**Mini servo for model aircraft**

**Who it is for**
- Our brand sells radio-control parts to hobby pilots. They need a slim position servo for glider wings and helicopter tails. It is made for us under contract.
- It turns a control arm to the angle that the receiver commands. The arm comes with it.

**Performance at 6 V**
- Stall torque: 0.43 N m
- Speed: 60° in 0.15 s or less, unloaded
- Commanded travel: 180°, with no damage if it is driven past either end
- Steady hold: 0.6 kg on a pushrod 19 mm from the output axis
- Free play at the arm: under 1°
- Input: at most 6 W at stall

**Size and mass**
- Class: 25 g, without arm and lead
- At most 54 mm over the mounting tabs, 41 mm high with the arm, and 22 mm deep below the mounting face

**Must fit**
- Tray cut-out of 36.5 x 15.5 mm
- Four fixings on 43 x 7.5 mm, in 4.5 mm holes for standard mini servo grommets
- Standard 25-tooth, 5.9 mm output spline with an M3 centre screw, so that owners can swap arms
- Pushrod holes of 2 mm at 15 mm and 3 mm at 19 mm from the axis
- Receiver: 4.8 to 6 V; pulses of 0.5 to 2.5 ms at 50 Hz; three-way plug of 2.54 mm pitch with the supply in the middle

**Environment**
- Engine vibration, and dust and grass at the output. Waterproofing is not required.
- A pull on the lead must not reach the electrical joints.

**Volume**
- 30,000 a year. Processes and suppliers are open.

## Design

**What the arm asks of the inside**

- Stall at the outer pushrod hole: 0.43 N m / 0.019 m = 22.6 N.
- Steady hold: 0.6 kg x 9.81 x 0.019 m = 0.11 N m.
- Speed: 60° in 0.15 s is 400°/s.
- Width: the cut-out allows a 15 mm body. With 1 mm walls that leaves 13 mm, which caps every gear and the motor.

**Getting 244:1 into a 15 mm body**

1. **Motor and ratio.** A brushed motor with a flat can, 12 x 10 x 12.5 mm, fits between the walls. It gives 3 mN m at stall and 17,000 rpm. At 90% per mesh over four meshes, torque needs a ratio of at least 0.43 / (0.003 x 0.9⁴) = 218. Speed allows at most 17,000 x 6 / 400 = 255. I choose 243.9. With 12:58 teeth in the second mesh it would be 219.8, which leaves 0.003 N m for the seal's drag and the trimmed drive at stall.

2. **Four meshes, not three.** Three meshes need about 6:1 each. A last wheel under 13 mm would then need a 10-tooth pinion of module 0.2. Its root is 1.64 mm across, which leaves 0.12 mm round a 1.41 mm bore. With four meshes the last one is only 31:15, at module 0.4. The thinnest steel pinion, the 11 teeth of gear 1, keeps 0.21 mm round its bore and carries only 14.7 N.

| Mesh | Teeth | Module | Centres | Tooth force at stall |
|---|---|---|---|---|
| Motor to gear 1 | 10:60 | 0.2 | 7.0 mm | 3 N |
| Gear 1 to gear 2 | 11:59 | 0.2 | 7.0 mm | 14.7 N |
| Gear 2 to gear 3 | 12:44 | 0.25 | 7.0 mm | 52 N |
| Gear 3 to output | 15:31 | 0.4 | 9.2 mm | 86 N |

3. **Gears folded onto two pins.** Five axes in a row would take 30.2 mm of centres plus the end gears' radii, 38 mm before any wall. Instead gears 1 and 3 share a pin 9.2 mm from the output, and gear 2 turns on the motor's axis at 16.2 mm. Gear 2 is hat-shaped and covers a hood over the motor pinion. The hood carries gear 2's pin and has a window toward gear 1. Wheel 3 passes the output shaft's collar with 0.15 mm to spare.

4. **Pins held at both ends.** The two tooth forces on gear 3 push the same way. On a pin held only in the deck they would bend it with 86 x 4.15 + 52 x 7.0 = 720 N mm, or 2,700 MPa in a 1.4 mm pin. A second seat in the roof cuts this to about 210 N mm and 780 MPa, which a hardened pin bears, with a yield point above 1,500 MPa. The pins are pressed into the deck and slide into the roof.

**Steel for the gears, brass for the first pinion**

5. The compound gears and the output gear are metal-injection moulded in 42CrMo4. Hobbing loses because each pinion rises straight from its wheel and leaves a hob no run-out. The bores are reamed to 1.41 mm, then the compound gears are hardened to 48 HRC. The output gear is tempered to 34 HRC, which suits its thread. Pinions have a profile shift of +0.4 and wheels -0.4, so the centres stay standard. The motor pinion is cut from brass pinion wire and pressed on the shaft.

**An output shaft that takes the pushrod's pull**

6. The pull acts 15.5 mm above the middle of the lower bearing, and the bearings are 7.35 mm apart. The motor's full 0.48 N m pulls with 32 N at the inner hole, so the upper one carries 32 x 15.5 / 7.35 = 67 N from the pushrod and about 22 N from the teeth. Plain holes in plastic would wear and add play, so I use ball bearings: 6 x 10 x 2.5 mm in the roof, and 5 x 8 x 2 mm inside the output gear, on a spigot of the deck.

7. The M3 hole ends above the undercut at the collar, so the shaft is solid there. At the spline's root, 4.93 mm across with a 3 mm hole, stall torque gives 24 MPa of shear.

8. **Stops.** A tab on the output gear meets two lugs in the top case, 10° beyond each end of the 180°. The potentiometer turns 220°, so the lugs act 10° before its own ends. At stall the lug bears 0.48 N m / 5.7 mm = 84 N on 1.2 x 2 mm, or 35 MPa.

9. **Sensing.** The potentiometer lies under the deck on the output axis. A geared sensor would add its own backlash. An acetal coupler, pressed into the output gear, grips the shaft's flats without play.

**A case in three pieces**

10. The case splits at 1.8 and 16.6 mm above the base. The middle piece carries the gear deck, with the motor, potentiometer and board below it. A single tub would leave no access to both sides of the deck. All three are moulded in PA6-GF30; milled aluminium would about double their mass.

11. Moulding alone doesn't place gear centres well enough at these modules. The seats for pins, motor and potentiometer are therefore reamed in one jig, and those in the top case in a jig centred on its bearing seat. Two 1.6 mm pegs dowel the top case. They stand 3 mm high and the pins need 2.5 mm, so the pegs enter first.

12. Four 1.6 x 22 mm screws clamp the stack, with 4.8 mm of thread in the top case.

**Arm and dust seal**

13. The arm is milled from 7075 aluminium and broached for the spline. Its centre screw clamps it to the shaft's end, with threadlocker against vibration. A greased O-ring of 1.8 mm cord fills the 1.6 mm gap between roof and hub.

**Board and wires**

14. The board lies just inside the bottom cover. Its bridge, of 4 A transistors, drives the motor at up to 1 A. While the arm is stalled, the controller holds the drive to 98%, which keeps the input under 6 W at the motor's nominal 1 A. The three lead wires arch at 4 mm radius, with slack, from the board to a rubber strain relief trapped in the end wall. Three wires go to the potentiometer and two to the motor.

**Bought parts**

Motor, potentiometer, two ball bearings, two ground pins, screws, O-ring, plug and contacts.

**Making**

- Injection moulding: three case pieces, coupler
- Metal-injection moulding: gears 1 to 3, output gear
- Turning: motor pinion
- Milling and broaching: arm
- Rubber moulding: strain relief
- Die-cutting: foam pad, two labels
- Etching and reflow soldering: circuit board

**Assembly**

1. Slide gear 1 under the hood and onto its pilot. Press in both pins and the lower bearing.
2. Press the pinion on the motor. Fit and glue the motor from below, then screw in the potentiometer.
3. Add gear 2, the output gear with its coupler, then gear 3, which overlaps the output wheel. Grease each.
4. Press the upper bearing into the top case and lower it on.
5. Thread the lead through the strain relief and solder the wires. Fit strain relief, board, and the cover with its pad, then the four screws.
6. Fit labels, O-ring, arm and arm screw. Store the measured neutral in the controller.

For service, take off the arm; the four screws then free both covers. Gears 2 and 3 and the output gear lift out. Gear 1 stays behind its pressed pin, and the motor is glued.

**Check against the brief**

- Stall torque: not shown yet; to be tested. The motor gives 0.003 x 243.9 x 0.9⁴ = 0.48 N m at the arm, and 0.47 N m at the 98% drive (see Input). That leaves 0.04 N m for the seal's drag, which the sum leaves out. It also rests on 90% per mesh; at 88% nothing is left, and the motor must then be stronger at the same current, as speed caps the ratio.
- Speed: 60° in 0.14 s by calculation, at the motor's 17,000 rpm and the ratio of 243.9. The drag of seal and gears will bring it closer to 0.15 s, which it reaches at a drag of about 0.02 N m; to be tested.
- Travel: met, 180° between stops 200° apart. Freedom from damage isn't shown: the rotor's impact on the stops and the motor's heat while stalled there have to be worked out, and hard runs tested.
- Steady hold: 0.11 N m against a rating of 0.16 N m. Motor heating is to be tested.
- Play: the teeth give 0.42° at the arm. With the play on the pins I estimate 0.7°; to be tested. The centre screw must also clamp out the spline's clearance; its tightening torque is still to be set.
- Input: not shown for every motor; to be tested. At full drive the motor takes 6 V x 1 A = 6 W, and the controller's 10 mA would put the servo 0.06 W over the limit. At 98% drive both voltage and current at the motor fall by 2%, so the servo takes 6 x 0.98² + 0.06 = 5.82 W. This costs 2% of the torque. A motor that stalls above 1.03 A breaks the limit, so its maker must guarantee less.
- Mass: missed on my estimate. Case 10 g, motor 6 g, gears and bearings 10 g, board and potentiometer 2 g make 28 g, against 25 g. The steel wheels need pockets and the case thinner sections where it carries little; the saving and the strength left have to be worked out. If they don't yield 3 g, I must ask the buyer whether the rest may stay.
- Size: met, 49 of 54 mm over the tabs, 37.1 of 41 mm to the top of the arm screw, 19.4 of 22 mm below the tabs.
- Cut-out: the body passes 36.5 x 15.5 mm, at 36 x 15.1 mm over the label. The strain relief stands out 3.4 mm, so the lead end goes in first at a tilt. If it catches in a thick tray, the relief must be made shorter; to be tested.
- Fixings, spline, pushrod holes and plug: met, with 4.5 mm holes on 43 x 7.5 mm; 25 teeth, 5.9 mm across, and M3; 2 mm at 15 mm and 3 mm at 19 mm; 2.54 mm pitch, supply in the middle. The supply range depends on the board's parts, the pulse range on the controller's firmware; to be tested.
- Dust and vibration: to be tested. The shaft is sealed, but the case seams have no gasket.
- Lead pull: to be tested.
- Volume: the processes suit 30,000 a year, but the time for reaming and broaching has yet to be added up.

Two more risks stay open. There is no clutch, so a crash load goes straight into the teeth; whether they need one must be calculated before release. Flank pressure in the third mesh is high, an estimated 1,370 MPa at stall, and about 1,170 MPa in the last, on the softer output wheel. Gear life needs a sum and a test, and wider teeth if it falls short.

The model that follows still has the 28 g build, which must be settled before release.

design.py (build123d, millimetres) builds the pieces and their assembly, and ends with product, the parts list, where each made piece names the folder of its shop programs. Its other words: bodies: what moves as one, the first standing still; joins: how the copies of a body hold; joints: a tree, each at 0 in the pose drawn; stops: copies that meet at the end of a range; couples: gears, screws, belts and cables; cables: drawn only; order: each copy with the way it comes from, and how far; show: about six seconds of the product at work; stands: false if it is held, hung or bolted down; mounted: what a wall, door or bench holds; part_of: the larger machine; yearly: how many are made in a year; spec: the ratings, loads, sizes and flows of such a product; drives: what moves each axis; tools: tool points with their payload. Part 1 of 2:

FILE: design.py
"""Mini position servo, 25 g class, with metal gears.

Pieces are drawn in the servo's own frame: the origin lies in the base under the output axis,
X runs toward the motor and Z along the output."""
import math
from collections import namedtuple
from functools import cache
from itertools import accumulate, pairwise

from build123d import *


# Fits
PLAY = 0.1  # beside each moulded face
LEAD_IN, FINE_LEAD_IN = 0.3, 0.15  # the second where the wall is too thin for the first
SLIP, PIN_SLIP, RING_SLIP = 0.02, 0.01, 0.004  # play on the diameter: in reamed seats, on the gear pins, in bearing rings
PINION_PRESS, PIN_PRESS, RING_PRESS = 0.015, 0.015, 0.03  # interference on the diameter: of the motor pinion, and of pins and bearing rings in nylon
CRUSH, PINCH, CRUSH_R = 0.04, 0.01, 0.3  # moulded ribs: how far those that hold and those that slide are flattened, and their radius

# Case
CASE_L, CASE_W, CORNER_R = 36, 15, 1
WALL = 1
DRAFT, BOSS_DRAFT = 0.5, 1
LEAD_END = -11
FAR_END = LEAD_END + CASE_L
MID_X = LEAD_END + CASE_L / 2
LOW_SEAM, DECK, SHOULDER, EAVES, ROOF = 1.8, 16.6, 25.2, 28.2, 28.9  # heights above the base
SLOPE_END, STEP_X, STEP_H = -3.2, 17, 0.6  # outline of the side walls
SLOPE_BLEND, STEP_LEAN = 6, 20  # radius where the slope meets the eaves; the step's degrees from upright
EDGE_R, RIDGE_R = 0.3, 0.15
RIDGE_W, RIDGE_FROM, RIDGE_TO = 13, -6.7, 21.2  # the raised middle of the roof
RIDGE_LEANS = 26, 33  # its ends, degrees from upright
FRAME_FROM, FRAME_TO, FRAME_H, FRAME_RIM, FRAME_DEPTH = 9.7, 18.5, 0.4, 0.5, 0.3  # round the roof label
TAB_Z, TAB_T, TAB_W, TAB_SPAN = 19.4, 2.2, 14.8, 49
MOUNT_PITCH, MOUNT_D, MOUNT_MOUTH = (43, 7.5), 4.5, 2.7  # takes mini servo grommets
DECK_T = 1.5
DECK_UNDER = DECK - DECK_T
RIB = 0.9
LIP_T, LIP_H = 0.8, 0.6  # locating lips at both seams
LIP_END_L, LIP_SIDE_L, LIP_SIDE_PITCH = 6, 3, 24
BOSS_WALL, BOSS_TIE = 1.1, 7  # round the bearing and the motor; width of the web that ties the bearing's boss

# Case screws
SCREW_D, SCREW_L, SCREW_HEAD_D, SCREW_HEAD_H = 1.6, 22, 2.6, 0.9
SCREW_INSET, SCREW_CLEAR, SCREW_PILOT = 1.65, 1.8, 1.35
SCREW_POST_R = 1.65
SCREW_WAIST = (LOW_SEAM + DECK) / 2
NOTCH_SIDE, NOTCH_H = 3.05, 1
PILOT_END = NOTCH_H + SCREW_L + 0.6
CORNERS = [(MID_X + i * (CASE_L / 2 - SCREW_INSET), k * (CASE_W / 2 - SCREW_INSET)) for i in (-1, 1) for k in (-1, 1)]

# Two pegs on the deck dowel the top case, and enter it before the gear pins do
PEG_D, PEG_H, PEG_TO_SCREW = 1.6, 3, 2.65
PEG_SEAT_D, PEG_SEAT_L = PEG_D + SLIP, PEG_H + 0.5
PEGS = [(x, y - math.copysign(PEG_TO_SCREW, y)) for x, y in (CORNERS[0], CORNERS[-1])]

# Gear train: four spur meshes, 243.9 : 1
Teeth = namedtuple("Teeth", "module count shift backlash angle", defaults=(0, 20))
SHIFT, DEDENDUM, ROOT_R = 0.4, 1.3, 0.4  # in modules
FAST_BACKLASH, SLOW_BACKLASH = 0.04, 0.025  # in the first two meshes and in the last two
MOTOR_PINION, WHEEL_1 = Teeth(0.2, 10, SHIFT), Teeth(0.2, 60, -SHIFT, FAST_BACKLASH)
PINION_1, WHEEL_2 = Teeth(0.2, 11, SHIFT, FAST_BACKLASH / 2), Teeth(0.2, 59, -SHIFT, FAST_BACKLASH / 2)
PINION_2, WHEEL_3 = Teeth(0.25, 12, SHIFT, SLOW_BACKLASH / 2), Teeth(0.25, 44, -SHIFT, SLOW_BACKLASH / 2)
PINION_3, OUTPUT_WHEEL = Teeth(0.4, 15, SHIFT, SLOW_BACKLASH / 2), Teeth(0.4, 31, -SHIFT, SLOW_BACKLASH / 2)
MIDDLE_X = PINION_3.module * (PINION_3.count + OUTPUT_WHEEL.count) / 2
MOTOR_X = MIDDLE_X + WHEEL_1.module * (MOTOR_PINION.count + WHEEL_1.count) / 2
RATIO = math.prod(w.count / p.count for p, w in ((MOTOR_PINION, WHEEL_1), (PINION_1, WHEEL_2), (PINION_2, WHEEL_3), (PINION_3, OUTPUT_WHEEL)))
PIN_D, MIDDLE_PIN_L, FAR_PIN_L, PIN_TOP = 1.4, 14, 8.5, 27.8
PIN_BORE = PIN_D + PIN_SLIP  # in the roof and the gears, whose bores are too small to grind and are reamed before a vacuum hardening
PIN_SEAT_D = PIN_D - PIN_PRESS  # in the deck
PIN_SEAT_TOP = PIN_TOP + 3 * PLAY
PIN_BOSS_D, PILOT_DEPTH = 3.4, 0.4  # the boss of the middle pin enters gear 1 so far, and centres it for the pin
END_FLOAT = 0.1  # the gears on each pin have three of these in all
TIP_ROOM = 0.25  # between the output wheel and the side walls
MOTOR_PINION_Z, MOTOR_PINION_L = 16.6, 1.6
WHEEL_1_Z, WHEEL_1_T = DECK + 2 * END_FLOAT, 1
WHEEL_2_Z, WHEEL_2_T = 18.2, 1.2
HAT_D, HAT_INSIDE, HAT_H, HAT_T = 6.5, 5.1, 4.4, 1.2  # gear 2 covers the hood of the motor pinion
PINION_3_Z, WHEEL_3_Z, WHEEL_3_T = 19.8, 23, 2.2
OUTPUT_Z, OUTPUT_T = 19.7, 3
TRAIN_TOP = WHEEL_3_Z + WHEEL_3_T
GEAR_1_L, GEAR_2_L, GEAR_3_L = PINION_3_Z - END_FLOAT - WHEEL_1_Z, TRAIN_TOP - WHEEL_2_Z, TRAIN_TOP - PINION_3_Z
PIN_BOSS_Z, PILOT_TOP, HOOD_TOP = TRAIN_TOP + END_FLOAT, WHEEL_1_Z + PILOT_DEPTH - END_FLOAT, WHEEL_2_Z + HAT_H - HAT_T - 2 * END_FLOAT
PIN_SEATS = (MIDDLE_X, PILOT_TOP, PIN_TOP - MIDDLE_PIN_L), (MOTOR_X, HOOD_TOP, PIN_TOP - FAR_PIN_L)  # x, mouth and floor in the middle case
HOOD_D, HOOD_BORE, HOOD_CEILING, HOOD_FOOT_D = 4.7, 3.1, 18.4, 6.4
HOOD_WINDOW, WINDOW_CORE_D = 0.6, 3.6  # the window begins so far from the motor's axis; its core passes inside the seat of the motor's nose

# Output shaft
UPPER_BEARING, LOWER_BEARING = (6, 10, 2.5), (5, 8, 2)  # MR106 and MR85: bore, outside, width
UPPER_BEARING_Z, LOWER_BEARING_Z = ROOF - WALL - UPPER_BEARING[2], 18.3
RACE_T, RACE_RELIEF, RING_CORNER = 0.5, 0.2, 0.15
SHAFT_FLOAT = 0.2  # over the lower bearing; the seal draws the shaft up against the upper one
SKIRT_Z = LOWER_BEARING_Z + SHAFT_FLOAT
SKIRT_D, ROOF_HOLE = 10, 6.4
COLLAR_D, SPIGOT_SHOULDER_D = 6.8, 5.8  # abutments of the MR106's and the MR85's inner ring
UNDERCUT_D, UNDERCUT_W, JOURNAL_END_D = 5.7, 0.5, 5.95  # where the ground journal meets the collar, and the spline
SPLINE = Teeth(0.22, 25, 0, 0.02, 30)  # 25-tooth servo spline, 5.9 across
SPLINE_FROM, SHAFT_TOP, SOCKET_BORE = 30.3, 33.9, 5.2
SPLINE_NOSE_D, SOCKET_MOUTH, CHIP_ROOM = 4.8, 6.2, 0.8
SOCKET_PLAY = 0.045  # at both ends of the socket's straight flanks: room for the spline's curved ones and the anodising, so that the arm goes on by hand
SHAFT_TAP_L, SHAFT_DRILL_D, SHAFT_DRILL_L = 6.2, 2.5, 7.5
STOP_REACH, STOP_SPAN, STOP_TOP = 6.3, 24, 25  # a tab on the output wheel: radius, degrees, height
JOURNAL_D, LOWER_SEAT_D = UPPER_BEARING[0] - RING_SLIP, LOWER_BEARING[1] + RING_SLIP
UPPER_SEAT_D, SPIGOT_D = UPPER_BEARING[1] - RING_PRESS, LOWER_BEARING[0] + RING_PRESS
LUG_L, LUG_Z = 2.4, 23
COUPLER_L, COUPLER_W, COUPLER_T, FLUTE_R = 5.2, 3.6, 1.8, 1
COUPLER_Z = SKIRT_Z + LOWER_BEARING[2] + RACE_RELIEF

# Arm and seal
TRAVEL, ARM_ANGLE = 180, 10
OVERTRAVEL = 10  # from each end of the commanded travel to its stop, and as much again to the potentiometer's own
HUB_D, HUB_Z, CROWN_D, CROWN_Z = 11, 30.5, 9.4, 36.5
BLADE_Z, BLADE_T, BLADE_FILLET, TIP_R = 33.9, 1.8, 1, 3.5
ARM_HOLES = (15, 2), (19, 3)  # radius, diameter
RECESS_D, RECESS_Z, HUB_CHAMFER = 6.2, 34.7, 0.2
ARM_SCREW_D, ARM_SCREW_L, ARM_SCREW_CLEAR = 3, 5, 3.2
SEAL_BORE, SEAL_CORD = 6, 1.8  # a dust seal, squeezed by a ninth between roof and hub

# Motor and potentiometer
MOTOR_D, MOTOR_FLATS, MOTOR_L, MOTOR_SHAFT_D, NOSE_D, NOSE_H = 12, 10, 12.5, 1, 4, 1
MOTOR_PINION_BORE = MOTOR_SHAFT_D - PINION_PRESS
CRADLE_H, CRADLE_W, CRADLE_MOUTH = 6, 7.4, 0.8
MOTOR_TAGS = [(0, -4.7), (0, 4.7)]
MOTOR_TAG_H, MOTOR_TAIL_H = 1.3, 0.7
POT_W, POT_H, POT_NECK_D, POT_NECK_H = 9.5, 4.2, 3, 3
POT_SHAFT_D, POT_FLATS, POT_SHAFT_TOP, POT_SHAFT_CLEAR = 2, 1.3, 22.1, 2.6
NOSE_SEAT_L, POT_SEAT_L = NOSE_H + 2 * PLAY, POT_NECK_H + 2 * PLAY
POT_TAGS = [(x, -3.4) for x in (2.5, 0, -2.5)]
POT_TAG_H, POT_WALL_H, POT_RIB_PITCH = 1.6, 3, 6.4
POT_SCREWS, POT_SCREW_L, POT_SCREW_FLANGE = (-6.4, 6.4), 4, 5

# Board
BOARD_FROM, BOARD_TO, BOARD_W, BOARD_T, BOARD_Z = -8.6, 9.6, 12.6, 0.8, 2
BOARD_NOTCH = 1.3, 2.4  # clears the screw posts
BOARD_TOP = BOARD_Z + BOARD_T
LEDGE_X, LEDGE_OUT = POT_W / 2 + PLAY + RIB / 2, 0.8
LEAD_PADS, LEAD_HOLE = [(1.5, y) for y in (-1.9, 0, 1.9)], 0.8  # signal, supply, ground
POT_PADS, WIRE_HOLE = [(x, 5.1) for x in (-1.4, -3, -4.6)], 0.6  # ground, wiper, 3.3 V
MOTOR_PADS = [(8.2, y) for _, y in MOTOR_TAGS]
PAD_L, PAD_W, PAD_T, PAD_X = 12, 9, 1.5, -0.5

# Lead
WIRE_D, INNER_WIRE_D, LEAD_Z = 1.2, 0.6, 3.4
LEAD_BEND, INNER_BEND = 4, 3 * INNER_WIRE_D  # radii of the wires inside the case
RELIEF_FLANGE, RELIEF_INNER, RELIEF_NOTCH, RELIEF_NOSE = (7, 4), (7, 3.4), (5.2, 3), (5.4, 2.8)  # width, height
RELIEF_CORNER, RELIEF_BEAD = 0.8, 0.5
RELIEF_SQUEEZE, WIRE_GRIP = 0.4, 0.2  # its neck is so much larger than the notch, its slot so much smaller than the wires
RELIEF_SLOT = 3 * WIRE_D - WIRE_GRIP, WIRE_D - WIRE_GRIP
RELIEF_FLANGE_T, RELIEF_INNER_T, RELIEF_OUT = 1.3, 0.9, 3.4
PLUG_L, PLUG_W, PLUG_T, PLUG_PITCH = 14, 7.9, 2.6, 2.54  # JR servo plug
CONTACT_L, CONTACT_W = 12, 1.7

# Labels, left unprinted
FILM_T, DIE_R = 0.1, 0.5
SIDE_LABEL = 31, 14.6
ROOF_LABEL = 7.4, 11.6


def tan(degrees):
    return math.tan(math.radians(degrees))


def polar(radius, angle):
    return radius * math.cos(angle), radius * math.sin(angle)


def tip_d(teeth):
    return teeth.module * (teeth.count + 2 + 2 * teeth.shift)


def root_d(teeth):
    return teeth.module * (teeth.count - 2 * DEDENDUM + 2 * teeth.shift)


def half_tooth(teeth, radius):
    """Half the angle that an involute tooth covers at this radius."""
    pressure, pitch_r = math.radians(teeth.angle), teeth.module * teeth.count / 2
    thickness = teeth.module * (math.pi / 2 + 2 * teeth.shift * math.tan(pressure)) - teeth.backlash
    roll = math.acos(min(1, pitch_r * math.cos(pressure) / radius))
    return thickness / (2 * pitch_r) + math.tan(pressure) - pressure - math.tan(roll) + roll


def gear_outline(teeth):
    """An involute gear with round roots, and a tooth on +X."""
    root, tip, step = root_d(teeth) / 2, tip_d(teeth) / 2, 2 * math.pi / teeth.count
    foot = max(root + ROOT_R * teeth.module, teeth.module * teeth.count / 2 * math.cos(math.radians(teeth.angle)))
    flank = [(r, half_tooth(teeth, r)) for r in (foot, (foot + tip) / 2, tip)]
    arcs = []
    for middle in (k * step for k in range(teeth.count)):
        rising = [polar(r, middle - half) for r, half in flank]
        falling = [polar(r, middle + half) for r, half in flank]
        arcs += [rising, (rising[-1], polar(tip, middle), falling[-1]), falling, (falling[0], polar(root, middle + step / 2), polar(foot, middle + step - flank[0][1]))]
    return Face(Wire([Edge.make_three_point_arc(*points) for points in arcs]))


def socket_points():
    """The arm's side of the spline, with a groove on +X."""
    step, inner, outer = 2 * math.pi / SPLINE.count, SOCKET_BORE / 2 - 0.02, tip_d(SPLINE) / 2 + 0.03
    wide, narrow = (half_tooth(SPLINE, r) + SOCKET_PLAY / r for r in (inner, outer))
    return [polar(r, k * step + a) for k in range(SPLINE.count) for r, a in ((inner, -wide), (outer, -narrow), (outer, narrow), (inner, wide))]


def half_section(points):
    """A turned outline, given as (diameter, z)."""
    return Face(Wire.make_polygon([(d / 2, 0, z) for d, z in points]))


def post(diameter, root, tip, x=0, y=0, draft=BOSS_DRAFT):
    """A drafted round boss or core pin, of this diameter at its root."""
    plane = Plane((x, y, root), z_dir=(0, 0, 1 if tip > root else -1))
    return Solid.make_cone(diameter / 2, diameter / 2 - abs(tip - root) * tan(draft), abs(tip - root), plane)


def rib(length, width, root, tip, x=0, y=0, draft=DRAFT):
    """A drafted rectangular rib, of this size at its root."""
    less = 2 * abs(tip - root) * tan(draft)
    return Solid.make_loft([Wire.make_rect(length - d, width - d, Plane((x, y, z))) for d, z in ((0, root), (less, tip))], ruled=True)


def flatted(grown, root, tip, x=0, draft=0):
    """The section of the motor's can, grown on every side at root, and widening toward tip by draft."""
    with BuildPart() as can:
        for z, more in ((root, grown), (tip, grown + abs(tip - root) * tan(draft))):
            with BuildSketch(Plane((x, 0, z))):
                Circle(MOTOR_D / 2 + more)
                Rectangle(MOTOR_FLATS + 2 * more, 2 * MOTOR_D, mode=Mode.INTERSECT)
        loft(ruled=True)
    return can.part


def lead_in(diameter, z, way, x=0, y=0, size=LEAD_IN):
    """The chamfer at the mouth of a hole that runs from z along way."""
    return post(diameter + 2 * size, z, z + way * size, x, y, 45)


def tip_relief(diameter, z, way, size=LEAD_IN):
    """What a chamfer takes off the end at z of a shaft or pinion that runs from there along way."""
    with BuildPart() as ring:
        revolve(half_section([(diameter - 2 * size, z), (diameter + size, z + way * 1.5 * size), (diameter + size, z)]), Axis.Z)
    return ring.part


def case_outline(z, inset=0):
    with BuildSketch(Plane.XY.offset(z)) as outline:
        with Locations((MID_X, 0)):
            RectangleRounded(CASE_L - 2 * inset, CASE_W - 2 * inset, max(CORNER_R - inset, 0.5))
    return outline.sketch


def room(mouth, height, pegs=()):
    """The inside of the walls, less the four screw posts; it opens toward the base. A post runs on round the peg beside it."""
    growth = height * tan(DRAFT)
    with BuildPart() as inside:
        add(rib(CASE_L - 2 * WALL, CASE_W - 2 * WALL, mouth, mouth + height, MID_X))
        with BuildSketch(Plane.XY.offset(mouth + height)):
            side = 2 * (SCREW_INSET + SCREW_POST_R + growth)
            with Locations((MID_X, 0)):
                with GridLocations(CASE_L, CASE_W, 2, 2):
                    RectangleRounded(side, side, SCREW_POST_R + growth)
            for x, y in pegs:
                with Locations((x + math.copysign(SCREW_INSET, x), math.copysign(CASE_W / 2, y))):
                    RectangleRounded(side, side + 2 * PEG_TO_SCREW, SCREW_POST_R + growth)
        extrude(amount=-height, taper=DRAFT, mode=Mode.SUBTRACT)
    return inside.part


def lips(root, tip, inset, ends, sides):
    """Short lips with lead-ins that enter the next part of the case, at the ends and sides named by -1 and 1."""
    with BuildPart() as short_lips:
        with BuildSketch(Plane.XY.offset(root)):
            for i in ends:
                with Locations((MID_X + i * (CASE_L / 2 - inset - LIP_T / 2), 0)):
                    Rectangle(LIP_T, LIP_END_L)
            with Locations([(MID_X + i * LIP_SIDE_PITCH / 2, k * (CASE_W / 2 - inset - LIP_T / 2)) for i in sides for k in (-1, 1)]):
                Rectangle(LIP_SIDE_L, LIP_T)
        extrude(amount=tip - root - LEAD_IN)
        extrude(short_lips.faces().group_by(Axis.Z)[-1], amount=LEAD_IN, taper=30)
    return short_lips.part


def side_outline(drop=0):
    with BuildSketch(Plane.XZ) as outline:
        Polygon((LEAD_END, DECK), (FAR_END, DECK), (FAR_END, SHOULDER - drop), (STEP_X - drop + STEP_H * tan(STEP_LEAN), EAVES - STEP_H - drop), (STEP_X - drop, EAVES - drop),
                (SLOPE_END, EAVES - drop), (LEAD_END, SHOULDER - drop), align=None)
        fillet(outline.vertices().sort_by_distance((SLOPE_END, EAVES - drop))[0], SLOPE_BLEND)
    return outline.sketch


def ridge_outline(start, inset=0):
    height = ROOF - SHOULDER
    with BuildSketch(Plane.XZ) as outline:
        Polygon((start - height * tan(RIDGE_LEANS[0]) * (not inset), SHOULDER - inset), (RIDGE_TO - inset + height * tan(RIDGE_LEANS[1]), SHOULDER - inset),
                (RIDGE_TO - inset, ROOF - inset), (start, ROOF - inset), align=None)
    return outline.sketch


@cache
def top_skin():
    """The outside of the top case."""
    with BuildPart() as skin:
        extrude(case_outline(TAB_Z), amount=ROOF - TAB_Z, taper=DRAFT)
        extrude(case_outline(DECK), amount=TAB_Z - DECK)
        extrude(side_outline(), amount=CASE_W, both=True, mode=Mode.INTERSECT)
        sloping = [f for f in skin.faces() if f.normal_at().Z > 0.5]
        fillet([e for f in sloping for e in f.edges() if abs(e.center().Y) > CASE_W / 2 - CORNER_R or e.center().Z < SHOULDER + EDGE_R], EDGE_R)
        # Ridge, with the frame of the roof label
        with BuildPart() as ridge:
            extrude(ridge_outline(RIDGE_FROM), amount=CASE_W, both=True)
            with BuildSketch(Plane.XY.offset(ROOF)):
                with Locations(((FRAME_FROM + FRAME_TO) / 2, 0)):
                    Rectangle(FRAME_TO - FRAME_FROM, CASE_W)
            extrude(amount=FRAME_H)
            add(rib(2 * CASE_L, RIDGE_W, SHOULDER, ROOF + FRAME_H, draft=BOSS_DRAFT), mode=Mode.INTERSECT)
            fillet([e for e in ridge.edges() if e.center().Z > SHOULDER + EDGE_R and not (e.center().Z < ROOF + PLAY and FRAME_FROM - PLAY < e.center().X < FRAME_TO + PLAY)], RIDGE_R)
        with BuildSketch(Plane.XY.offset(ROOF + FRAME_H)):
            with Locations(((FRAME_FROM + FRAME_TO) / 2, 0)):
                RectangleRounded(FRAME_TO - FRAME_FROM - 2 * FRAME_RIM, RIDGE_W - 2 * FRAME_RIM, FRAME_RIM)
        extrude(amount=-FRAME_DEPTH, mode=Mode.SUBTRACT)
        # Mounting tabs
        with BuildSketch(Plane.XY.offset(TAB_Z)) as tabs:
            with Locations((MID_X, 0)):
                RectangleRounded(TAB_SPAN, TAB_W, CORNER_R)
                with GridLocations(*MOUNT_PITCH, 2, 2):
                    Circle(MOUNT_D / 2, mode=Mode.SUBTRACT)
                with GridLocations(TAB_SPAN, MOUNT_PITCH[1], 2, 2):
                    Rectangle(TAB_SPAN - MOUNT_PITCH[0], MOUNT_MOUTH, mode=Mode.SUBTRACT)
            fillet([v for v in tabs.vertices() if abs(v.X - MID_X) > MOUNT_PITCH[0] / 2 and abs(v.Y) < (MOUNT_PITCH[1] + MOUNT_D) / 2], EDGE_R)
        extrude(amount=TAB_T)
    return skin.part


@cache
def make_top_case():
    seat_top, relief = UPPER_BEARING_Z + UPPER_BEARING[2], UPPER_BEARING[0] + 3 * RACE_T
    stop_angle = math.radians(180 - TRAVEL / 2 - OVERTRAVEL - STOP_SPAN / 2)
    (lug_x, lug_y), (wall_x, wall_y) = polar(UPPER_BEARING[1] / 2 + PLAY, stop_angle), polar(CASE_W / 2, stop_angle)
    with BuildPart() as top:
        add(top_skin())
        # Gear chamber, with its side walls hollowed at the output wheel
        with BuildPart(mode=Mode.SUBTRACT):
            add(room(DECK, ROOF - DECK, PEGS))
            add(post(tip_d(OUTPUT_WHEEL) + 2 * TIP_ROOM, DECK, UPPER_BEARING_Z, draft=DRAFT))
            extrude(side_outline(WALL), amount=CASE_W, both=True, mode=Mode.INTERSECT)
            with BuildPart():
                extrude(ridge_outline(0, WALL), amount=CASE_W, both=True)
                add(rib(2 * (FAR_END - SCREW_INSET - SCREW_POST_R - WALL), RIDGE_W - 2 * WALL, SHOULDER - WALL, ROOF), mode=Mode.INTERSECT)
            # Bosses of the bearing and the pins, each tied to both walls
            add(post(UPPER_BEARING[1] + 2 * BOSS_WALL, ROOF, UPPER_BEARING_Z), mode=Mode.SUBTRACT)
            add(rib(BOSS_TIE, 2 * CASE_W, ROOF, UPPER_BEARING_Z), mode=Mode.SUBTRACT)
            add([post(PIN_BOSS_D, ROOF, PIN_BOSS_Z, x) for x in (MIDDLE_X, MOTOR_X)], mode=Mode.SUBTRACT)
            add([rib(RIB, 2 * CASE_W, ROOF, UPPER_BEARING_Z, x) for x in (MIDDLE_X, MOTOR_X)], mode=Mode.SUBTRACT)
            # Stop lugs, whose faces lie flat on the tab of the output gear
            with BuildSketch(Plane.XY.offset(LUG_Z)):
                Polygon((lug_x, lug_y), (lug_x + LUG_L, lug_y), (lug_x + LUG_L, wall_y), (wall_x, wall_y), align=None)
                mirror(about=Plane.XZ)
            extrude(amount=ROOF - LUG_Z, mode=Mode.SUBTRACT)
        # Reamed seat of the MR106 bearing, relieved for its inner ring
        revolve(half_section([(0, UPPER_BEARING_Z), (UPPER_SEAT_D + LEAD_IN, UPPER_BEARING_Z), (UPPER_SEAT_D, UPPER_BEARING_Z + LEAD_IN), (UPPER_SEAT_D, seat_top), (relief, seat_top),
                              (relief, seat_top + RACE_RELIEF), (ROOF_HOLE, seat_top + RACE_RELIEF), (ROOF_HOLE, ROOF), (0, ROOF)]), Axis.Z, mode=Mode.SUBTRACT)
        # Reamed seats of the gear pins and the pegs, and pilots for the screws
        with Locations([Location((x, 0, PIN_BOSS_Z), (180, 0, 0)) for x in (MIDDLE_X, MOTOR_X)]):
            CounterSinkHole(PIN_BORE / 2, PIN_BORE / 2 + LEAD_IN, PIN_SEAT_TOP - PIN_BOSS_Z, 90)
        with Locations([Location((x, y, DECK), (180, 0, 0)) for x, y in PEGS]):
            CounterBoreHole(SCREW_PILOT / 2, PEG_SEAT_D / 2, PEG_SEAT_L, PILOT_END - DECK)
        add([lead_in(PEG_SEAT_D, DECK, 1, x, y) for x, y in PEGS], mode=Mode.SUBTRACT)
        with Locations([Location((x, y, DECK), (180, 0, 0)) for x, y in CORNERS]):
            CounterBoreHole(SCREW_PILOT / 2, SCREW_CLEAR / 2, SCREW_D, PILOT_END - DECK)
    return top.part


@cache
def middle_skin():
    """The outside of the middle case, with all that stands on its deck."""
    spigot_top = LOWER_BEARING_Z + LOWER_BEARING[2]
    with BuildPart() as skin:
        extrude(case_outline(LOW_SEAM), amount=DECK - LOW_SEAM, taper=DRAFT)
        add(lips(DECK, DECK + LIP_H, WALL + PLAY, (), (-1, 1)))
        # Pegs: the one beside the output is round, and the far one is relieved along the case
        for (x, y), relief in zip(PEGS, (0, PLAY)):
            with BuildPart() as peg:
                with BuildSketch(Plane.XY.offset(DECK)):
                    with Locations((x, y)):
                        Circle(PEG_D / 2)
                extrude(amount=PEG_H)
                chamfer(peg.edges().sort_by(Axis.Z)[-1], LEAD_IN)
                if relief:
                    add(rib(PEG_D - 2 * relief, 2 * PEG_D, DECK, DECK + PEG_H, x, y), mode=Mode.INTERSECT)
        # Spigot of the MR85 bearing, on its shoulder
        revolve(half_section([(0, DECK), (SPIGOT_SHOULDER_D, DECK), (SPIGOT_SHOULDER_D, LOWER_BEARING_Z), (SPIGOT_D, LOWER_BEARING_Z), (SPIGOT_D, spigot_top - LEAD_IN),
                              (SPIGOT_D - LEAD_IN, spigot_top), (0, spigot_top)]), Axis.Z)
        # Pilot of gear 1, and the hood that carries the far pin over the motor pinion
        add(post(PIN_BOSS_D, DECK, PILOT_TOP, MIDDLE_X, draft=15))
        add(post(PIN_BOSS_D, DECK, HOOD_TOP, MOTOR_X))
        with BuildPart():
            add(post(HOOD_D, DECK, HOOD_CEILING + WALL, MOTOR_X))
            add(post(HOOD_FOOT_D, DECK, DECK + WALL, MOTOR_X))
            split(bisect_by=Plane.YZ.offset(MOTOR_X - HOOD_WINDOW), keep=Keep.TOP)
    return skin.part


@cache
def make_middle_case():
    cradle_end = DECK_UNDER - CRADLE_H
    boss_end = DECK_UNDER - POT_H + PLAY  # short of the potentiometer's back, so that the screws' flanges clamp it
    with BuildPart() as middle:
        add(middle_skin())
        # Room for motor, potentiometer and board
        with BuildPart(mode=Mode.SUBTRACT):
            add(room(LOW_SEAM, DECK_UNDER - LOW_SEAM))
            with BuildPart(mode=Mode.SUBTRACT):  # the cradle takes the motor by its flats
                add(rib(MOTOR_FLATS + 2 * (PLAY + BOSS_WALL), CRADLE_W, DECK_UNDER, cradle_end, MOTOR_X))
                add(flatted(PLAY, DECK_UNDER, cradle_end, MOTOR_X, DRAFT), mode=Mode.SUBTRACT)
                add(flatted(PLAY, cradle_end + CRADLE_MOUTH, cradle_end, MOTOR_X, 25), mode=Mode.SUBTRACT)
            add(post(PIN_BOSS_D, DECK_UNDER, PIN_TOP - MIDDLE_PIN_L - WALL, MIDDLE_X), mode=Mode.SUBTRACT)
            with BuildPart(mode=Mode.SUBTRACT):  # the potentiometer lies between two cross walls, each with a screw boss and two ribs that clock it
                add([rib(LEDGE_X, CASE_W, DECK_UNDER, DECK_UNDER - POT_WALL_H, i * (LEDGE_X + RIB) / 2) for i in (-1, 1)])
                add([post(PIN_BOSS_D, DECK_UNDER, boss_end, x) for x in POT_SCREWS])
                add(rib(POT_W + 2 * PLAY, 2 * CASE_W, DECK_UNDER, boss_end, draft=-DRAFT), mode=Mode.SUBTRACT)
                add([post(2 * CRUSH_R, DECK_UNDER, DECK_UNDER - POT_WALL_H, i * (POT_W / 2 - CRUSH + CRUSH_R), k * POT_RIB_PITCH / 2, 2) for i in (-1, 1) for k in (-1, 1)])
            for x, end in ((-LEDGE_X, BOARD_TOP), (LEDGE_X, BOARD_TOP), (BOARD_TO + 0.6, BOARD_Z)):  # the board's ledges and its end stops
                add([rib(RIB + 0.1, 2 * (WALL + LEDGE_OUT), DECK_UNDER, end, x, k * CASE_W / 2) for k in (-1, 1)], mode=Mode.SUBTRACT)
        with Locations([Location((x, 0, boss_end), (180, 0, 0)) for x in POT_SCREWS]):
            Hole(SCREW_PILOT / 2, POT_SCREW_L + 0.6)
        # Reamed seat of the motor's nose, closed all round; above it the inside of the hood, and its window toward wheel 1
        with Locations(Location((MOTOR_X, 0, DECK_UNDER), (180, 0, 0))):
            CounterSinkHole(NOSE_D / 2, NOSE_D / 2 + LEAD_IN, NOSE_SEAT_L, 90)
        add(post(HOOD_BORE, DECK_UNDER, HOOD_CEILING, MOTOR_X, draft=DRAFT), mode=Mode.SUBTRACT)
        with BuildPart(mode=Mode.SUBTRACT):
            add(post(WINDOW_CORE_D, DECK_UNDER, HOOD_CEILING, MOTOR_X, draft=DRAFT))
            split(bisect_by=Plane.YZ.offset(MOTOR_X - HOOD_WINDOW), keep=Keep.BOTTOM)
        # Reamed seat of the potentiometer's neck, and the way for its shaft
        spigot_top = LOWER_BEARING_Z + LOWER_BEARING[2]
        with Locations(Location((0, 0, DECK_UNDER), (180, 0, 0))):
            CounterBoreHole(POT_SHAFT_CLEAR / 2, POT_NECK_D / 2, POT_SEAT_L, spigot_top - DECK_UNDER)
        add(lead_in(POT_NECK_D, DECK_UNDER, 1), mode=Mode.SUBTRACT)
        # Reamed seats of the gear pins
        for x, mouth, floor in PIN_SEATS:
            with Locations((x, 0, mouth)):
                CounterSinkHole(PIN_SEAT_D / 2, PIN_SEAT_D / 2 + LEAD_IN, mouth - floor, 90)
        # Screw holes, cored from both ends
        add([post(SCREW_CLEAR, SCREW_WAIST, z, x, y, -DRAFT) for x, y in CORNERS for z in (LOW_SEAM, DECK)], mode=Mode.SUBTRACT)
        # Notch for the strain relief
        with Locations((LEAD_END, 0, LOW_SEAM)):
            Box(3 * WALL, *RELIEF_NOTCH, align=(Align.CENTER, Align.CENTER, Align.MIN), mode=Mode.SUBTRACT)
    return middle.part


@cache
def make_bottom_cover():
    with BuildPart() as cover:
        extrude(case_outline(0), amount=LOW_SEAM)
        fillet(cover.edges().group_by(Axis.Z)[0], EDGE_R)
        # Corner notches for the screw heads
        with BuildSketch():
            with Locations((MID_X, 0)):
                with GridLocations(CASE_L, CASE_W, 2, 2):
                    RectangleRounded(2 * NOTCH_SIDE, 2 * NOTCH_SIDE, NOTCH_SIDE - SCREW_INSET)
        extrude(amount=NOTCH_H, mode=Mode.SUBTRACT)
        with Locations([(x, y, LOW_SEAM) for x, y in CORNERS]):
            Hole(SCREW_CLEAR / 2)
        # Shallow tray with lips, and a rest under the motor
        tray = WALL + PLAY
        with BuildSketch(Plane.XY.offset(WALL)):
            with Locations((MID_X, 0)):
                Rectangle(CASE_L - 2 * tray, CASE_W - 2 * tray)
                with GridLocations(CASE_L, CASE_W, 2, 2):
                    RectangleRounded(2 * (NOTCH_SIDE + LIP_T), 2 * (NOTCH_SIDE + LIP_T), NOTCH_SIDE + LIP_T - SCREW_INSET, mode=Mode.SUBTRACT)
        extrude(amount=LOW_SEAM - WALL, mode=Mode.SUBTRACT)
        add(post(2 * WALL, WALL, DECK_UNDER - MOTOR_L - MOTOR_TAIL_H - 2 * PLAY, MOTOR_X))
        add(lips(WALL, LOW_SEAM + LIP_H, tray, (1,), (1,)))
    return cover.part


def make_motor_pinion():
    """Its teeth are chamfered at the end that enters wheel 1, and its bore at the other."""
    with BuildPart() as gear:
        extrude(gear_outline(MOTOR_PINION), amount=MOTOR_PINION_L, dir=(0, 0, 1))
        add(tip_relief(tip_d(MOTOR_PINION), MOTOR_PINION_L, -1), mode=Mode.SUBTRACT)
        with Locations(Rot(180, 0, 0)):
            CounterSinkHole(MOTOR_PINION_BORE / 2, MOTOR_PINION_BORE / 2 + FINE_LEAD_IN, counter_sink_angle=90)
    return gear.part


def compound_gear(wheel, width, pinion, length):
    """Wheel and pinion in one piece, standing on the wheel. The pinion's teeth are chamfered where the next wheel slides into them."""
    with BuildPart() as gear:
        extrude(gear_outline(wheel), amount=width, dir=(0, 0, 1))
        extrude(gear_outline(pinion), amount=length, dir=(0, 0, 1))
        add(tip_relief(tip_d(pinion), length, -1, pinion.module), mode=Mode.SUBTRACT)
        with Locations((0, 0, length)):
            Hole(PIN_BORE / 2)
    return gear.part


def make_first_gear():
    with BuildPart() as gear:
        add(compound_gear(WHEEL_1, WHEEL_1_T, PINION_1, GEAR_1_L))
        add(post(PIN_BOSS_D + 2 * PLAY, 0, PILOT_DEPTH, draft=15), mode=Mode.SUBTRACT)
        add(lead_in(PIN_BORE, GEAR_1_L, -1, size=FINE_LEAD_IN / 2), mode=Mode.SUBTRACT)  # small, as the roots of the teeth are near; the pin has its own
    return gear.part


def make_second_gear():
    with BuildPart() as gear:
        add(compound_gear(WHEEL_2, WHEEL_2_T, PINION_2, GEAR_2_L))
        with BuildPart() as hat:
            add(post(HAT_D, WHEEL_2_T, HAT_H, draft=DRAFT))
            fillet(hat.edges().sort_by(Axis.Z)[-1], EDGE_R)
            with Locations((0, 0, HAT_H)):
                Hole(PIN_BORE / 2)
        add(post(HAT_INSIDE, 0, HAT_H - HAT_T, draft=DRAFT), mode=Mode.SUBTRACT)
        add(lead_in(PIN_BORE, HAT_H - HAT_T, 1), mode=Mode.SUBTRACT)
    return gear.part


def make_third_gear():
    """It goes on its pin with the pinion first."""
    with BuildPart() as gear:
        add(compound_gear(WHEEL_3, WHEEL_3_T, PINION_3, GEAR_3_L))
        add(lead_in(PIN_BORE, GEAR_3_L, -1), mode=Mode.SUBTRACT)
    return gear.part


def stop_tab():
    """A sector toward -Y, which stands on the output wheel."""
    with BuildPart() as tab:
        revolve(half_section([(0, OUTPUT_Z + OUTPUT_T), (2 * STOP_REACH, OUTPUT_Z + OUTPUT_T), (2 * STOP_REACH, STOP_TOP), (0, STOP_TOP)]).rotate(Axis.Z, -90 - STOP_SPAN / 2), Axis.Z, STOP_SPAN)
    return tab.part


def make_output_gear():
    seat_top, relief = SKIRT_Z + LOWER_BEARING[2], LOWER_BEARING[1] - 2 * RACE_T
    journal_z = UPPER_BEARING_Z + UNDERCUT_W
    with BuildPart() as gear:
        # Skirt, collar, undercut and journal, whose lead-in runs down to the spline's tips
        revolve(half_section([(0, SKIRT_Z), (SKIRT_D, SKIRT_Z), (SKIRT_D, OUTPUT_Z), (COLLAR_D, OUTPUT_Z), (COLLAR_D, UPPER_BEARING_Z), (UNDERCUT_D, UPPER_BEARING_Z), (UNDERCUT_D, journal_z),
                              (JOURNAL_D, journal_z), (JOURNAL_D, SPLINE_FROM - LEAD_IN), (JOURNAL_END_D, SPLINE_FROM), (0, SPLINE_FROM)]), Axis.Z)
        extrude(gear_outline(OUTPUT_WHEEL).moved(Pos(0, 0, OUTPUT_Z)), amount=OUTPUT_T, dir=(0, 0, 1))
        add(stop_tab())
        # Spline, with a lead-in
        extrude(gear_outline(SPLINE).moved(Pos(0, 0, SPLINE_FROM)), amount=SHAFT_TOP - SPLINE_FROM, dir=(0, 0, 1))
        add(tip_relief(tip_d(SPLINE), SHAFT_TOP, -1, (tip_d(SPLINE) - SPLINE_NOSE_D) / 2), mode=Mode.SUBTRACT)
        # M3 hole for the arm screw
        drill_end = SHAFT_TOP - SHAFT_DRILL_L
        revolve(half_section([(0, SHAFT_TOP), (ARM_SCREW_D, SHAFT_TOP), (ARM_SCREW_D, SHAFT_TOP - SHAFT_TAP_L), (SHAFT_DRILL_D, SHAFT_TOP - SHAFT_TAP_L), (SHAFT_DRILL_D, drill_end),
                              (0, drill_end - SHAFT_DRILL_D / 2 / tan(70))]), Axis.Z, mode=Mode.SUBTRACT)
        # Seat of the MR85 bearing, and the coupler's pocket
        revolve(half_section([(0, SKIRT_Z), (LOWER_SEAT_D + 2 * LEAD_IN, SKIRT_Z), (LOWER_SEAT_D, SKIRT_Z + LEAD_IN), (LOWER_SEAT_D, seat_top), (relief, seat_top),
                              (relief, COUPLER_Z), (0, COUPLER_Z)]), Axis.Z, mode=Mode.SUBTRACT)
        with BuildSketch(Plane.XY.offset(COUPLER_Z)):
            SlotOverall(COUPLER_L, COUPLER_W)
        extrude(amount=COUPLER_T, mode=Mode.SUBTRACT)
    return gear.part


def make_coupler():
    """It has no backlash: its fluted rim is pressed into the gear, and four ribs bear lightly on the flats of the potentiometer's shaft, along which it slides."""
    slot_l = POT_SHAFT_D + 4 * PLAY  # longer than the shaft is thick, which spares it side load
    fan = [polar(COUPLER_W / 2 - PLAY + FLUTE_R, math.radians(angle)) for angle in (-60, -20, 20, 60)]
    with BuildPart() as coupler:
        with BuildSketch():
            SlotOverall(COUPLER_L + 2 * CRUSH, COUPLER_W + 2 * CRUSH)
            with Locations([(i * (COUPLER_L - COUPLER_W) / 2 + i * x, y) for i in (-1, 1) for x, y in fan]):
                Circle(FLUTE_R, mode=Mode.SUBTRACT)
            with GridLocations(0, COUPLER_W + 2 * (FLUTE_R - PLAY), 1, 2):
                Circle(FLUTE_R, mode=Mode.SUBTRACT)
            Rectangle(slot_l, POT_FLATS + 2 * PLAY, mode=Mode.SUBTRACT)
            with GridLocations(POT_SHAFT_D / 2, POT_FLATS - 2 * (PINCH - CRUSH_R), 2, 2):
                Circle(CRUSH_R)
        extrude(amount=COUPLER_T)
        # Lead-ins, outside at the top and inside at the foot
        with BuildPart(mode=Mode.INTERSECT) as envelope:
            with BuildSketch():
                SlotOverall(COUPLER_L + 2 * PLAY, COUPLER_W + 2 * PLAY)
            extrude(amount=COUPLER_T)
            chamfer(envelope.edges().group_by(Axis.Z)[-1], LEAD_IN)
        add(rib(slot_l + 2 * PLAY, POT_FLATS + 4 * PLAY, 0, LEAD_IN, draft=45), mode=Mode.SUBTRACT)
    return coupler.part


def arm_outline():
    """Hub and tip, joined by their tangents."""
    reach = ARM_HOLES[-1][0]
    turn = math.acos((HUB_D / 2 - TIP_R) / reach)
    (hub_x, hub_y), (tip_x, tip_y) = polar(HUB_D / 2, turn), polar(TIP_R, turn)
    with BuildSketch() as outline:
        with BuildLine():
            ThreePointArc((hub_x, hub_y), (-HUB_D / 2, 0), (hub_x, -hub_y))
            Line((hub_x, -hub_y), (reach + tip_x, -tip_y))
            ThreePointArc((reach + tip_x, -tip_y), (reach + TIP_R, 0), (reach + tip_x, tip_y))
            Line((reach + tip_x, tip_y), (hub_x, hub_y))
        make_face()
    return outline.sketch


def make_arm():
    blade_top, rim = BLADE_Z + BLADE_T, ARM_HOLES[-1][0] + 2 * TIP_R
    with BuildPart() as arm:
        with BuildSketch(Plane.XZ) as section:
            Polygon((0, HUB_Z), (HUB_D / 2 - HUB_CHAMFER, HUB_Z), (HUB_D / 2, HUB_Z + HUB_CHAMFER), (HUB_D / 2, BLADE_Z), (rim, BLADE_Z), (rim, blade_top),
                    (HUB_D / 2, blade_top), (CROWN_D / 2, CROWN_Z), (0, CROWN_Z), align=None)
            fillet(section.vertices().sort_by_distance((HUB_D / 2, BLADE_Z))[0], BLADE_FILLET)
        revolve(axis=Axis.Z)
        extrude(arm_outline(), amount=CROWN_Z + 1, dir=(0, 0, 1), mode=Mode.INTERSECT)
        for radius, diameter in ARM_HOLES:
            with Locations((radius, 0, blade_top)):
                Hole(diameter / 2)
        with Locations((0, 0, CROWN_Z)):
            CounterBoreHole(ARM_SCREW_CLEAR / 2, RECESS_D / 2, CROWN_Z - RECESS_Z)
        # Socket for the 25-tooth servo spline; the broach runs out into an undercut, where its chips break off
        with Locations(Location((0, 0, HUB_Z), (180, 0, 0))):
            CounterSinkHole(SOCKET_BORE / 2, SOCKET_MOUTH / 2, SHAFT_TOP - HUB_Z, 90)
        with BuildSketch(Plane.XY.offset(HUB_Z)):
            Polygon(*socket_points(), align=None)
        extrude(amount=SHAFT_TOP - CHIP_ROOM - HUB_Z, mode=Mode.SUBTRACT)
        with BuildSketch(Plane.XY.offset(SHAFT_TOP)):
            Circle(SOCKET_MOUTH / 2)
        extrude(amount=-CHIP_ROOM, mode=Mode.SUBTRACT)
    return arm.part


def make_strain_relief():
    """X runs into the case from the outer face of its wall; the wires lie on z = 0."""
    sole, inner = LOW_SEAM - LEAD_Z, WALL + PLAY
    with BuildPart() as relief:
        with BuildSketch(Plane.YZ):
            RectangleRounded(*RELIEF_FLANGE, RELIEF_CORNER)
        extrude(amount=-RELIEF_FLANGE_T)
        fillet(relief.faces().sort_by(Axis.X)[0].edges(), RELIEF_BEAD)
        for (width, height), squeeze, start, length in ((RELIEF_NOTCH, RELIEF_SQUEEZE, 0, inner), (RELIEF_INNER, 0, inner, RELIEF_INNER_T)):
            with BuildSketch(Plane.YZ.offset(start)):
                with Locations((0, sole + height / 2)):
                    RectangleRounded(width + squeeze, height + squeeze, EDGE_R)
            extrude(amount=length)
        with BuildSketch(Plane.YZ.offset(-RELIEF_FLANGE_T)):
            RectangleRounded(*RELIEF_NOSE, RELIEF_CORNER)
        extrude(amount=RELIEF_FLANGE_T - RELIEF_OUT, taper=4)
        fillet(relief.faces().sort_by(Axis.X)[0].edges(), EDGE_R)
        with BuildSketch(Plane.YZ):
            SlotOverall(*RELIEF_SLOT)
        extrude(amount=RELIEF_OUT, both=True, mode=Mode.SUBTRACT)
    return relief.part


def board_points():
    notch_x, notch_y, side = BOARD_FROM + BOARD_NOTCH[0], BOARD_W / 2 - BOARD_NOTCH[1], BOARD_W / 2
    half = [(BOARD_TO, side), (notch_x, side), (notch_x, notch_y + 0.7), (notch_x - 0.7, notch_y), (BOARD_FROM, notch_y)]
    return half + [(x, -y) for x, y in reversed(half)]


def make_board():
    with BuildPart() as board:
        with BuildSketch():
            Polygon(*board_points(), align=None)
            with Locations(LEAD_PADS):
                Circle(LEAD_HOLE / 2, mode=Mode.SUBTRACT)
            with Locations(POT_PADS + MOTOR_PADS):
                Circle(WIRE_HOLE / 2, mode=Mode.SUBTRACT)
        extrude(amount=BOARD_T)
    return board.part


def die_cut(length, width, thickness):
    with BuildPart() as blank:
        with BuildSketch():
            RectangleRounded(length, width, DIE_R)
        extrude(amount=thickness)
    return blank.part


def make_insulating_pad():
    return die_cut(PAD_L, PAD_W, PAD_T)


def make_side_label():
    return die_cut(*SIDE_LABEL, FILM_T)


def make_roof_label():
    return die_cut(*ROOF_LABEL, FILM_T)


# Bought parts
def make_motor_can():
    nose = NOSE_D - SLIP
    with BuildPart() as can:
        add(flatted(0, 0, -MOTOR_L))
        chamfer(can.edges().group_by(Axis.Z)[-1], LEAD_IN)
        revolve(half_section([(0, NOSE_H), (nose - 2 * FINE_LEAD_IN, NOSE_H), (nose, NOSE_H - FINE_LEAD_IN), (nose, -MOTOR_L - MOTOR_TAIL_H), (0, -MOTOR_L - MOTOR_TAIL_H)]), Axis.Z)
        with Locations((0, 0, NOSE_H)):
            Hole(MOTOR_SHAFT_D / 2 + 0.01, NOSE_H + MOTOR_L)
        with Locations([(x, y, -MOTOR_L - MOTOR_TAG_H / 2) for x, y in MOTOR_TAGS]):
            Box(1.2, 0.3, MOTOR_TAG_H)
    return can.part


def make_motor_shaft():
    with BuildPart() as shaft:
        with BuildSketch(Plane.XY.offset(END_FLOAT - MOTOR_L)):
            Circle(MOTOR_SHAFT_D / 2)
        extrude(amount=MOTOR_L - END_FLOAT + MOTOR_PINION_Z + MOTOR_PINION_L - DECK_UNDER)
        chamfer(shaft.edges().sort_by(Axis.Z)[-1], FINE_LEAD_IN)
    return shaft.part


def make_potentiometer():
    with BuildPart() as body:
        with BuildSketch():
            RectangleRounded(POT_W, POT_W, 1)
        extrude(amount=-POT_H)
        with BuildSketch():
            Circle((POT_NECK_D - SLIP) / 2)
        extrude(amount=POT_NECK_H)
        chamfer(body.edges().sort_by(Axis.Z)[-1], LEAD_IN)
        with Locations((0, 0, POT_NECK_H)):
            Hole(POT_SHAFT_D / 2 + 0.01, POT_NECK_H + POT_H - 1)
        with Locations([(x, y, -POT_H - POT_TAG_H / 2) for x, y in POT_TAGS]):
            Box(1, 0.3, POT_TAG_H)
    return body.part


def make_potentiometer_shaft():
    top = POT_SHAFT_TOP - DECK_UNDER
    with BuildPart() as shaft:
        with BuildSketch(Plane.XY.offset(top)):
            Circle(POT_SHAFT_D / 2)
        extrude(amount=1 + END_FLOAT - POT_H - top)
        chamfer(shaft.edges().sort_by(Axis.Z)[-1], FINE_LEAD_IN)
        with BuildSketch(Plane.XY.offset(top)):
            with GridLocations(0, POT_FLATS + POT_SHAFT_D, 1, 2):
                Rectangle(POT_SHAFT_D, POT_SHAFT_D)
        extrude(amount=COUPLER_Z - 0.5 - POT_SHAFT_TOP, mode=Mode.SUBTRACT)
    return shaft.part


def inner_ring(bore, outside, width):
    with BuildPart() as ring:
        with BuildSketch():
            Circle(bore / 2 + RACE_T)
            Circle(bore / 2, mode=Mode.SUBTRACT)
        extrude(amount=width)
        chamfer(ring.edges().filter_by(GeomType.CIRCLE).group_by(SortBy.RADIUS)[0], RING_CORNER)
    return ring.part


def outer_ring(bore, outside, width):
    race, band = outside - 2 * RACE_T, bore + 2 * RACE_T + 0.04
    with BuildPart() as ring:
        revolve(half_section([(outside, 0), (outside, width), (race, width), (race, width - 0.3), (band, width - 0.3), (band, 0.3), (race, 0.3), (race, 0)]), Axis.Z)
        chamfer(ring.edges().filter_by(GeomType.CIRCLE).group_by(SortBy.RADIUS)[-1], RING_CORNER)
    return ring.part


def dowel(diameter, length):
    with BuildPart() as pin:
        Cylinder(diameter / 2, length, align=(Align.CENTER, Align.CENTER, Align.MIN))
        chamfer(pin.edges().filter_by(GeomType.CIRCLE), FINE_LEAD_IN)
    return pin.part


def pan_screw(diameter, length, head_d, head_h, flange_d=0):
    """Cross-recessed; the head bears on z = 0."""
    with BuildPart() as screw:
        with BuildSketch(Plane.XZ):
            with BuildLine():
                rim = Polyline((0, head_h), (0, -length), (0.38 * diameter, -length), (diameter / 2, 0.12 * diameter - length), (diameter / 2, 0), (head_d / 2, 0), (head_d / 2, 0.5 * head_h))
                crown = Line((0, head_h), (0.2 * head_d, head_h))
                TangentArc(crown @ 1, rim @ 1, tangent=(1, 0))
            make_face()
        revolve(axis=Axis.Z)
        if flange_d:
            Cylinder(flange_d / 2, 0.4, align=(Align.CENTER, Align.CENTER, Align.MIN))
        with BuildPart(mode=Mode.SUBTRACT):
            with Locations((0, 0, head_h)):
                Box(head_d, 0.15 * head_d, 2 * head_h)
                Box(0.15 * head_d, head_d, 2 * head_h)
                Cone(0.1 * head_d, 0.26 * head_d, 0.7 * head_h, align=(Align.CENTER, Align.CENTER, Align.MAX), mode=Mode.INTERSECT)
    return screw.part


def make_seal():
    with BuildPart() as ring:
        Torus((SEAL_BORE + SEAL_CORD) / 2, SEAL_CORD / 2)
    return ring.part

def make_plug():
    """The wires enter at x = 0. Two bevelled edges key it."""
    with BuildPart() as plug:
        Box(PLUG_L, PLUG_W, PLUG_T, align=(Align.MIN, Align.CENTER, Align.CENTER))
        chamfer(plug.edges().filter_by(Axis.X).group_by(Axis.Z)[0], 0.5)
        for size, depth in ((CONTACT_W, CONTACT_L + 1), (1, PLUG_L)):
            with BuildSketch(Plane.YZ):
                with GridLocations(PLUG_PITCH, 0, 3, 1):
                    Rectangle(size, size)
            extrude(amount=depth, mode=Mode.SUBTRACT)
        with Locations([(PLUG_L / 2, k * PLUG_PITCH, PLUG_T / 2) for k in (-1, 0, 1)]):
            Box(3, 1.3, PLUG_T, mode=Mode.SUBTRACT)
    return plug.part


def make_contact():
    with BuildPart() as contact:
        Box(CONTACT_L, CONTACT_W, CONTACT_W, align=(Align.MIN, Align.CENTER, Align.CENTER))
        with BuildSketch(Plane.YZ.offset(CONTACT_L)):
            Rectangle(0.65, 0.65)
        extrude(amount=-CONTACT_L / 2, mode=Mode.SUBTRACT)
    return contact.part


# Places
LYING = Plane((0, 0, CASE_W / 2), x_dir=(0, -1, 0), z_dir=(1, 0, 0)).location
OUTPUT_WAY, DOWN_WAY, LABEL_WAY = [1, 0, 0], [-1, 0, 0], [0, 0, 1]


def at(x, y, z, turn=0, flipped=False):
    return LYING * Pos(x, y, z) * Rot(0, 0, turn) * Rot(180 * flipped, 0, 0)


def point(x, y, z):
    return [round(v, 3) for v in at(x, y, z).position]


def way(x, y, z):
    return [z, -x, -y]


def meshed(small, large, large_turn, toward):
    """The turn of a pinion that stands in the direction toward from the wheel that it drives."""
    return (toward + 180 + 180 / small.count - (large_turn - toward) * large.count / small.count) % (360 / small.count)


LEAD_PATH = [(LEAD_Z, RELIEF_OUT - LEAD_END, CASE_W / 2, 0), (5.2, 18.2, 7.5, 65), (7.6, 22, 7.5, 95), (10.6, 25.7, 7.4, 115), (14.2, 28.8, 7.2, 150), (18, 33, 7, 165),
             (23, 37, 6.6, 180), (27.5, 40.7, 6.2, 185), (34, 44.5, 5.6, 210), (48, 53, 4, 280), (63, 58, 2.6, 350), (76, 63, 2, 430), (79, 75, 2, 500), (67, 83, 2, 580),
             (45, 84, 2, 700), (20, 84, 2, 840), (-5, 83, 2, 980), (-20, 77, 2, 1070), (-20, 66, 2, 1130), (-8, 61, 1.6, 1170), (2, 61, PLUG_T / 2, 1170)]
PLUG_AT = Pos(LEAD_PATH[-1][0] + 6, *LEAD_PATH[-1][1:3])


def twisted(k):
    """Points of the wire that lies k wire diameters beside the lead's middle."""
    places, twists = [row[:3] for row in LEAD_PATH], [row[3] for row in LEAD_PATH]
    lengths = [0, *accumulate(map(math.dist, places, places[1:]))]
    line = Edge.make_spline(places, tangents=[(0, 1, 0), (1, 0, 0)], parameters=lengths, scale=False)
    marks = [0, *map(line.param_at_point, places[1:-1]), 1]
    for (start, end), (before, after) in zip(pairwise(marks), pairwise(twists)):
        count = math.ceil((after - before) / 70) or 1
        for share in (i / count for i in range(1, count + 1)):
            along, twist = start + share * (end - start), math.radians(before + share * (after - before))
            right = (line % along).cross(Vector(0, 0, 1)).normalized()
            yield line @ along + (Vector(0, 0, math.cos(twist)) + right * math.sin(twist)) * (k * WIRE_D)


def in_case(stops):
    """Places and headings in the servo's own frame, as the points of a cable."""
    return [["case", point(*place), [round(v, 2) for v in way(*heading)]] for place, heading in stops]


def lead_wire(k):
    """From the board to the plug. Its bare end goes down into its hole, and it arches over to the strain relief with slack. k: 1 the signal wire, 0 the supply, -1 the ground."""
    (pad_x, pad_y), flat_y, along_plug = LEAD_PADS[1 - k], -k * WIRE_D, Vector(1, 0, 0)
    fall = math.acos((1 + (LEAD_Z - BOARD_TOP) / LEAD_BEND) / 2)
    crest_x, (rise, run) = pad_x - LEAD_BEND, polar(LEAD_BEND, fall)
    arch = [((pad_x, pad_y, BOARD_TOP), (0, 0, 1)), ((crest_x, (pad_y + flat_y) / 2, BOARD_TOP + LEAD_BEND), (-1, (flat_y - pad_y) / (2 * LEAD_BEND), 0)),
            ((crest_x - run, flat_y, BOARD_TOP + rise), (-math.cos(fall), 0, -math.sin(fall))), ((crest_x - 2 * run, flat_y, LEAD_Z), (-1, 0, 0)),
            ((LEAD_END - RELIEF_OUT, flat_y, LEAD_Z), (-1, 0, 0))]
    nose, spots, mouth = Vector(point(*arch[-1][0])), list(twisted(k)), (PLUG_AT * Pos(0, -k * PLUG_PITCH, 0)).position
    headings = [(b - a).normalized() for a, b in zip([nose, *spots], [*spots[1:], mouth])]
    stops = [*zip(spots, headings), (mouth, along_plug), (mouth + along_plug, along_plug)]
    return in_case(arch) + [["case", [round(v, 2) for v in place], [round(v, 2) for v in heading]] for place, heading in stops]


def pot_wire(k):
    """It crosses over the lead to the far edge of the board, which lets the board be lifted out."""
    tag, pad, z = Vector(POT_TAGS[k]), Vector(POT_PADS[k]), DECK_UNDER - POT_H - POT_TAG_H + INNER_WIRE_D
    across, up = (pad - tag).normalized(), Vector(0, 0, 1)
    return in_case([(tag + up * z, across), (pad - across * INNER_BEND + up * z, across), (pad + up * (z - INNER_BEND), -up), (pad + up * BOARD_TOP, -up)])


def motor_wire(k):
    """It comes up between motor and board, and arches down into its hole."""
    (pad_x, y), low = MOTOR_PADS[k], BOARD_Z - INNER_WIRE_D / 2
    up_x, high = pad_x + 2 * INNER_BEND, low + INNER_BEND
    return in_case([((MOTOR_X, y, low), (-1, 0, 0)), ((up_x + INNER_BEND, y, low), (-1, 0, 0)), ((up_x, y, high), (0, 0, 1)),
                    ((pad_x + INNER_BEND, y, high + INNER_BEND), (-1, 0, 0)), ((pad_x, y, high), (0, 0, -1)), ((pad_x, y, BOARD_TOP), (0, 0, -1))])
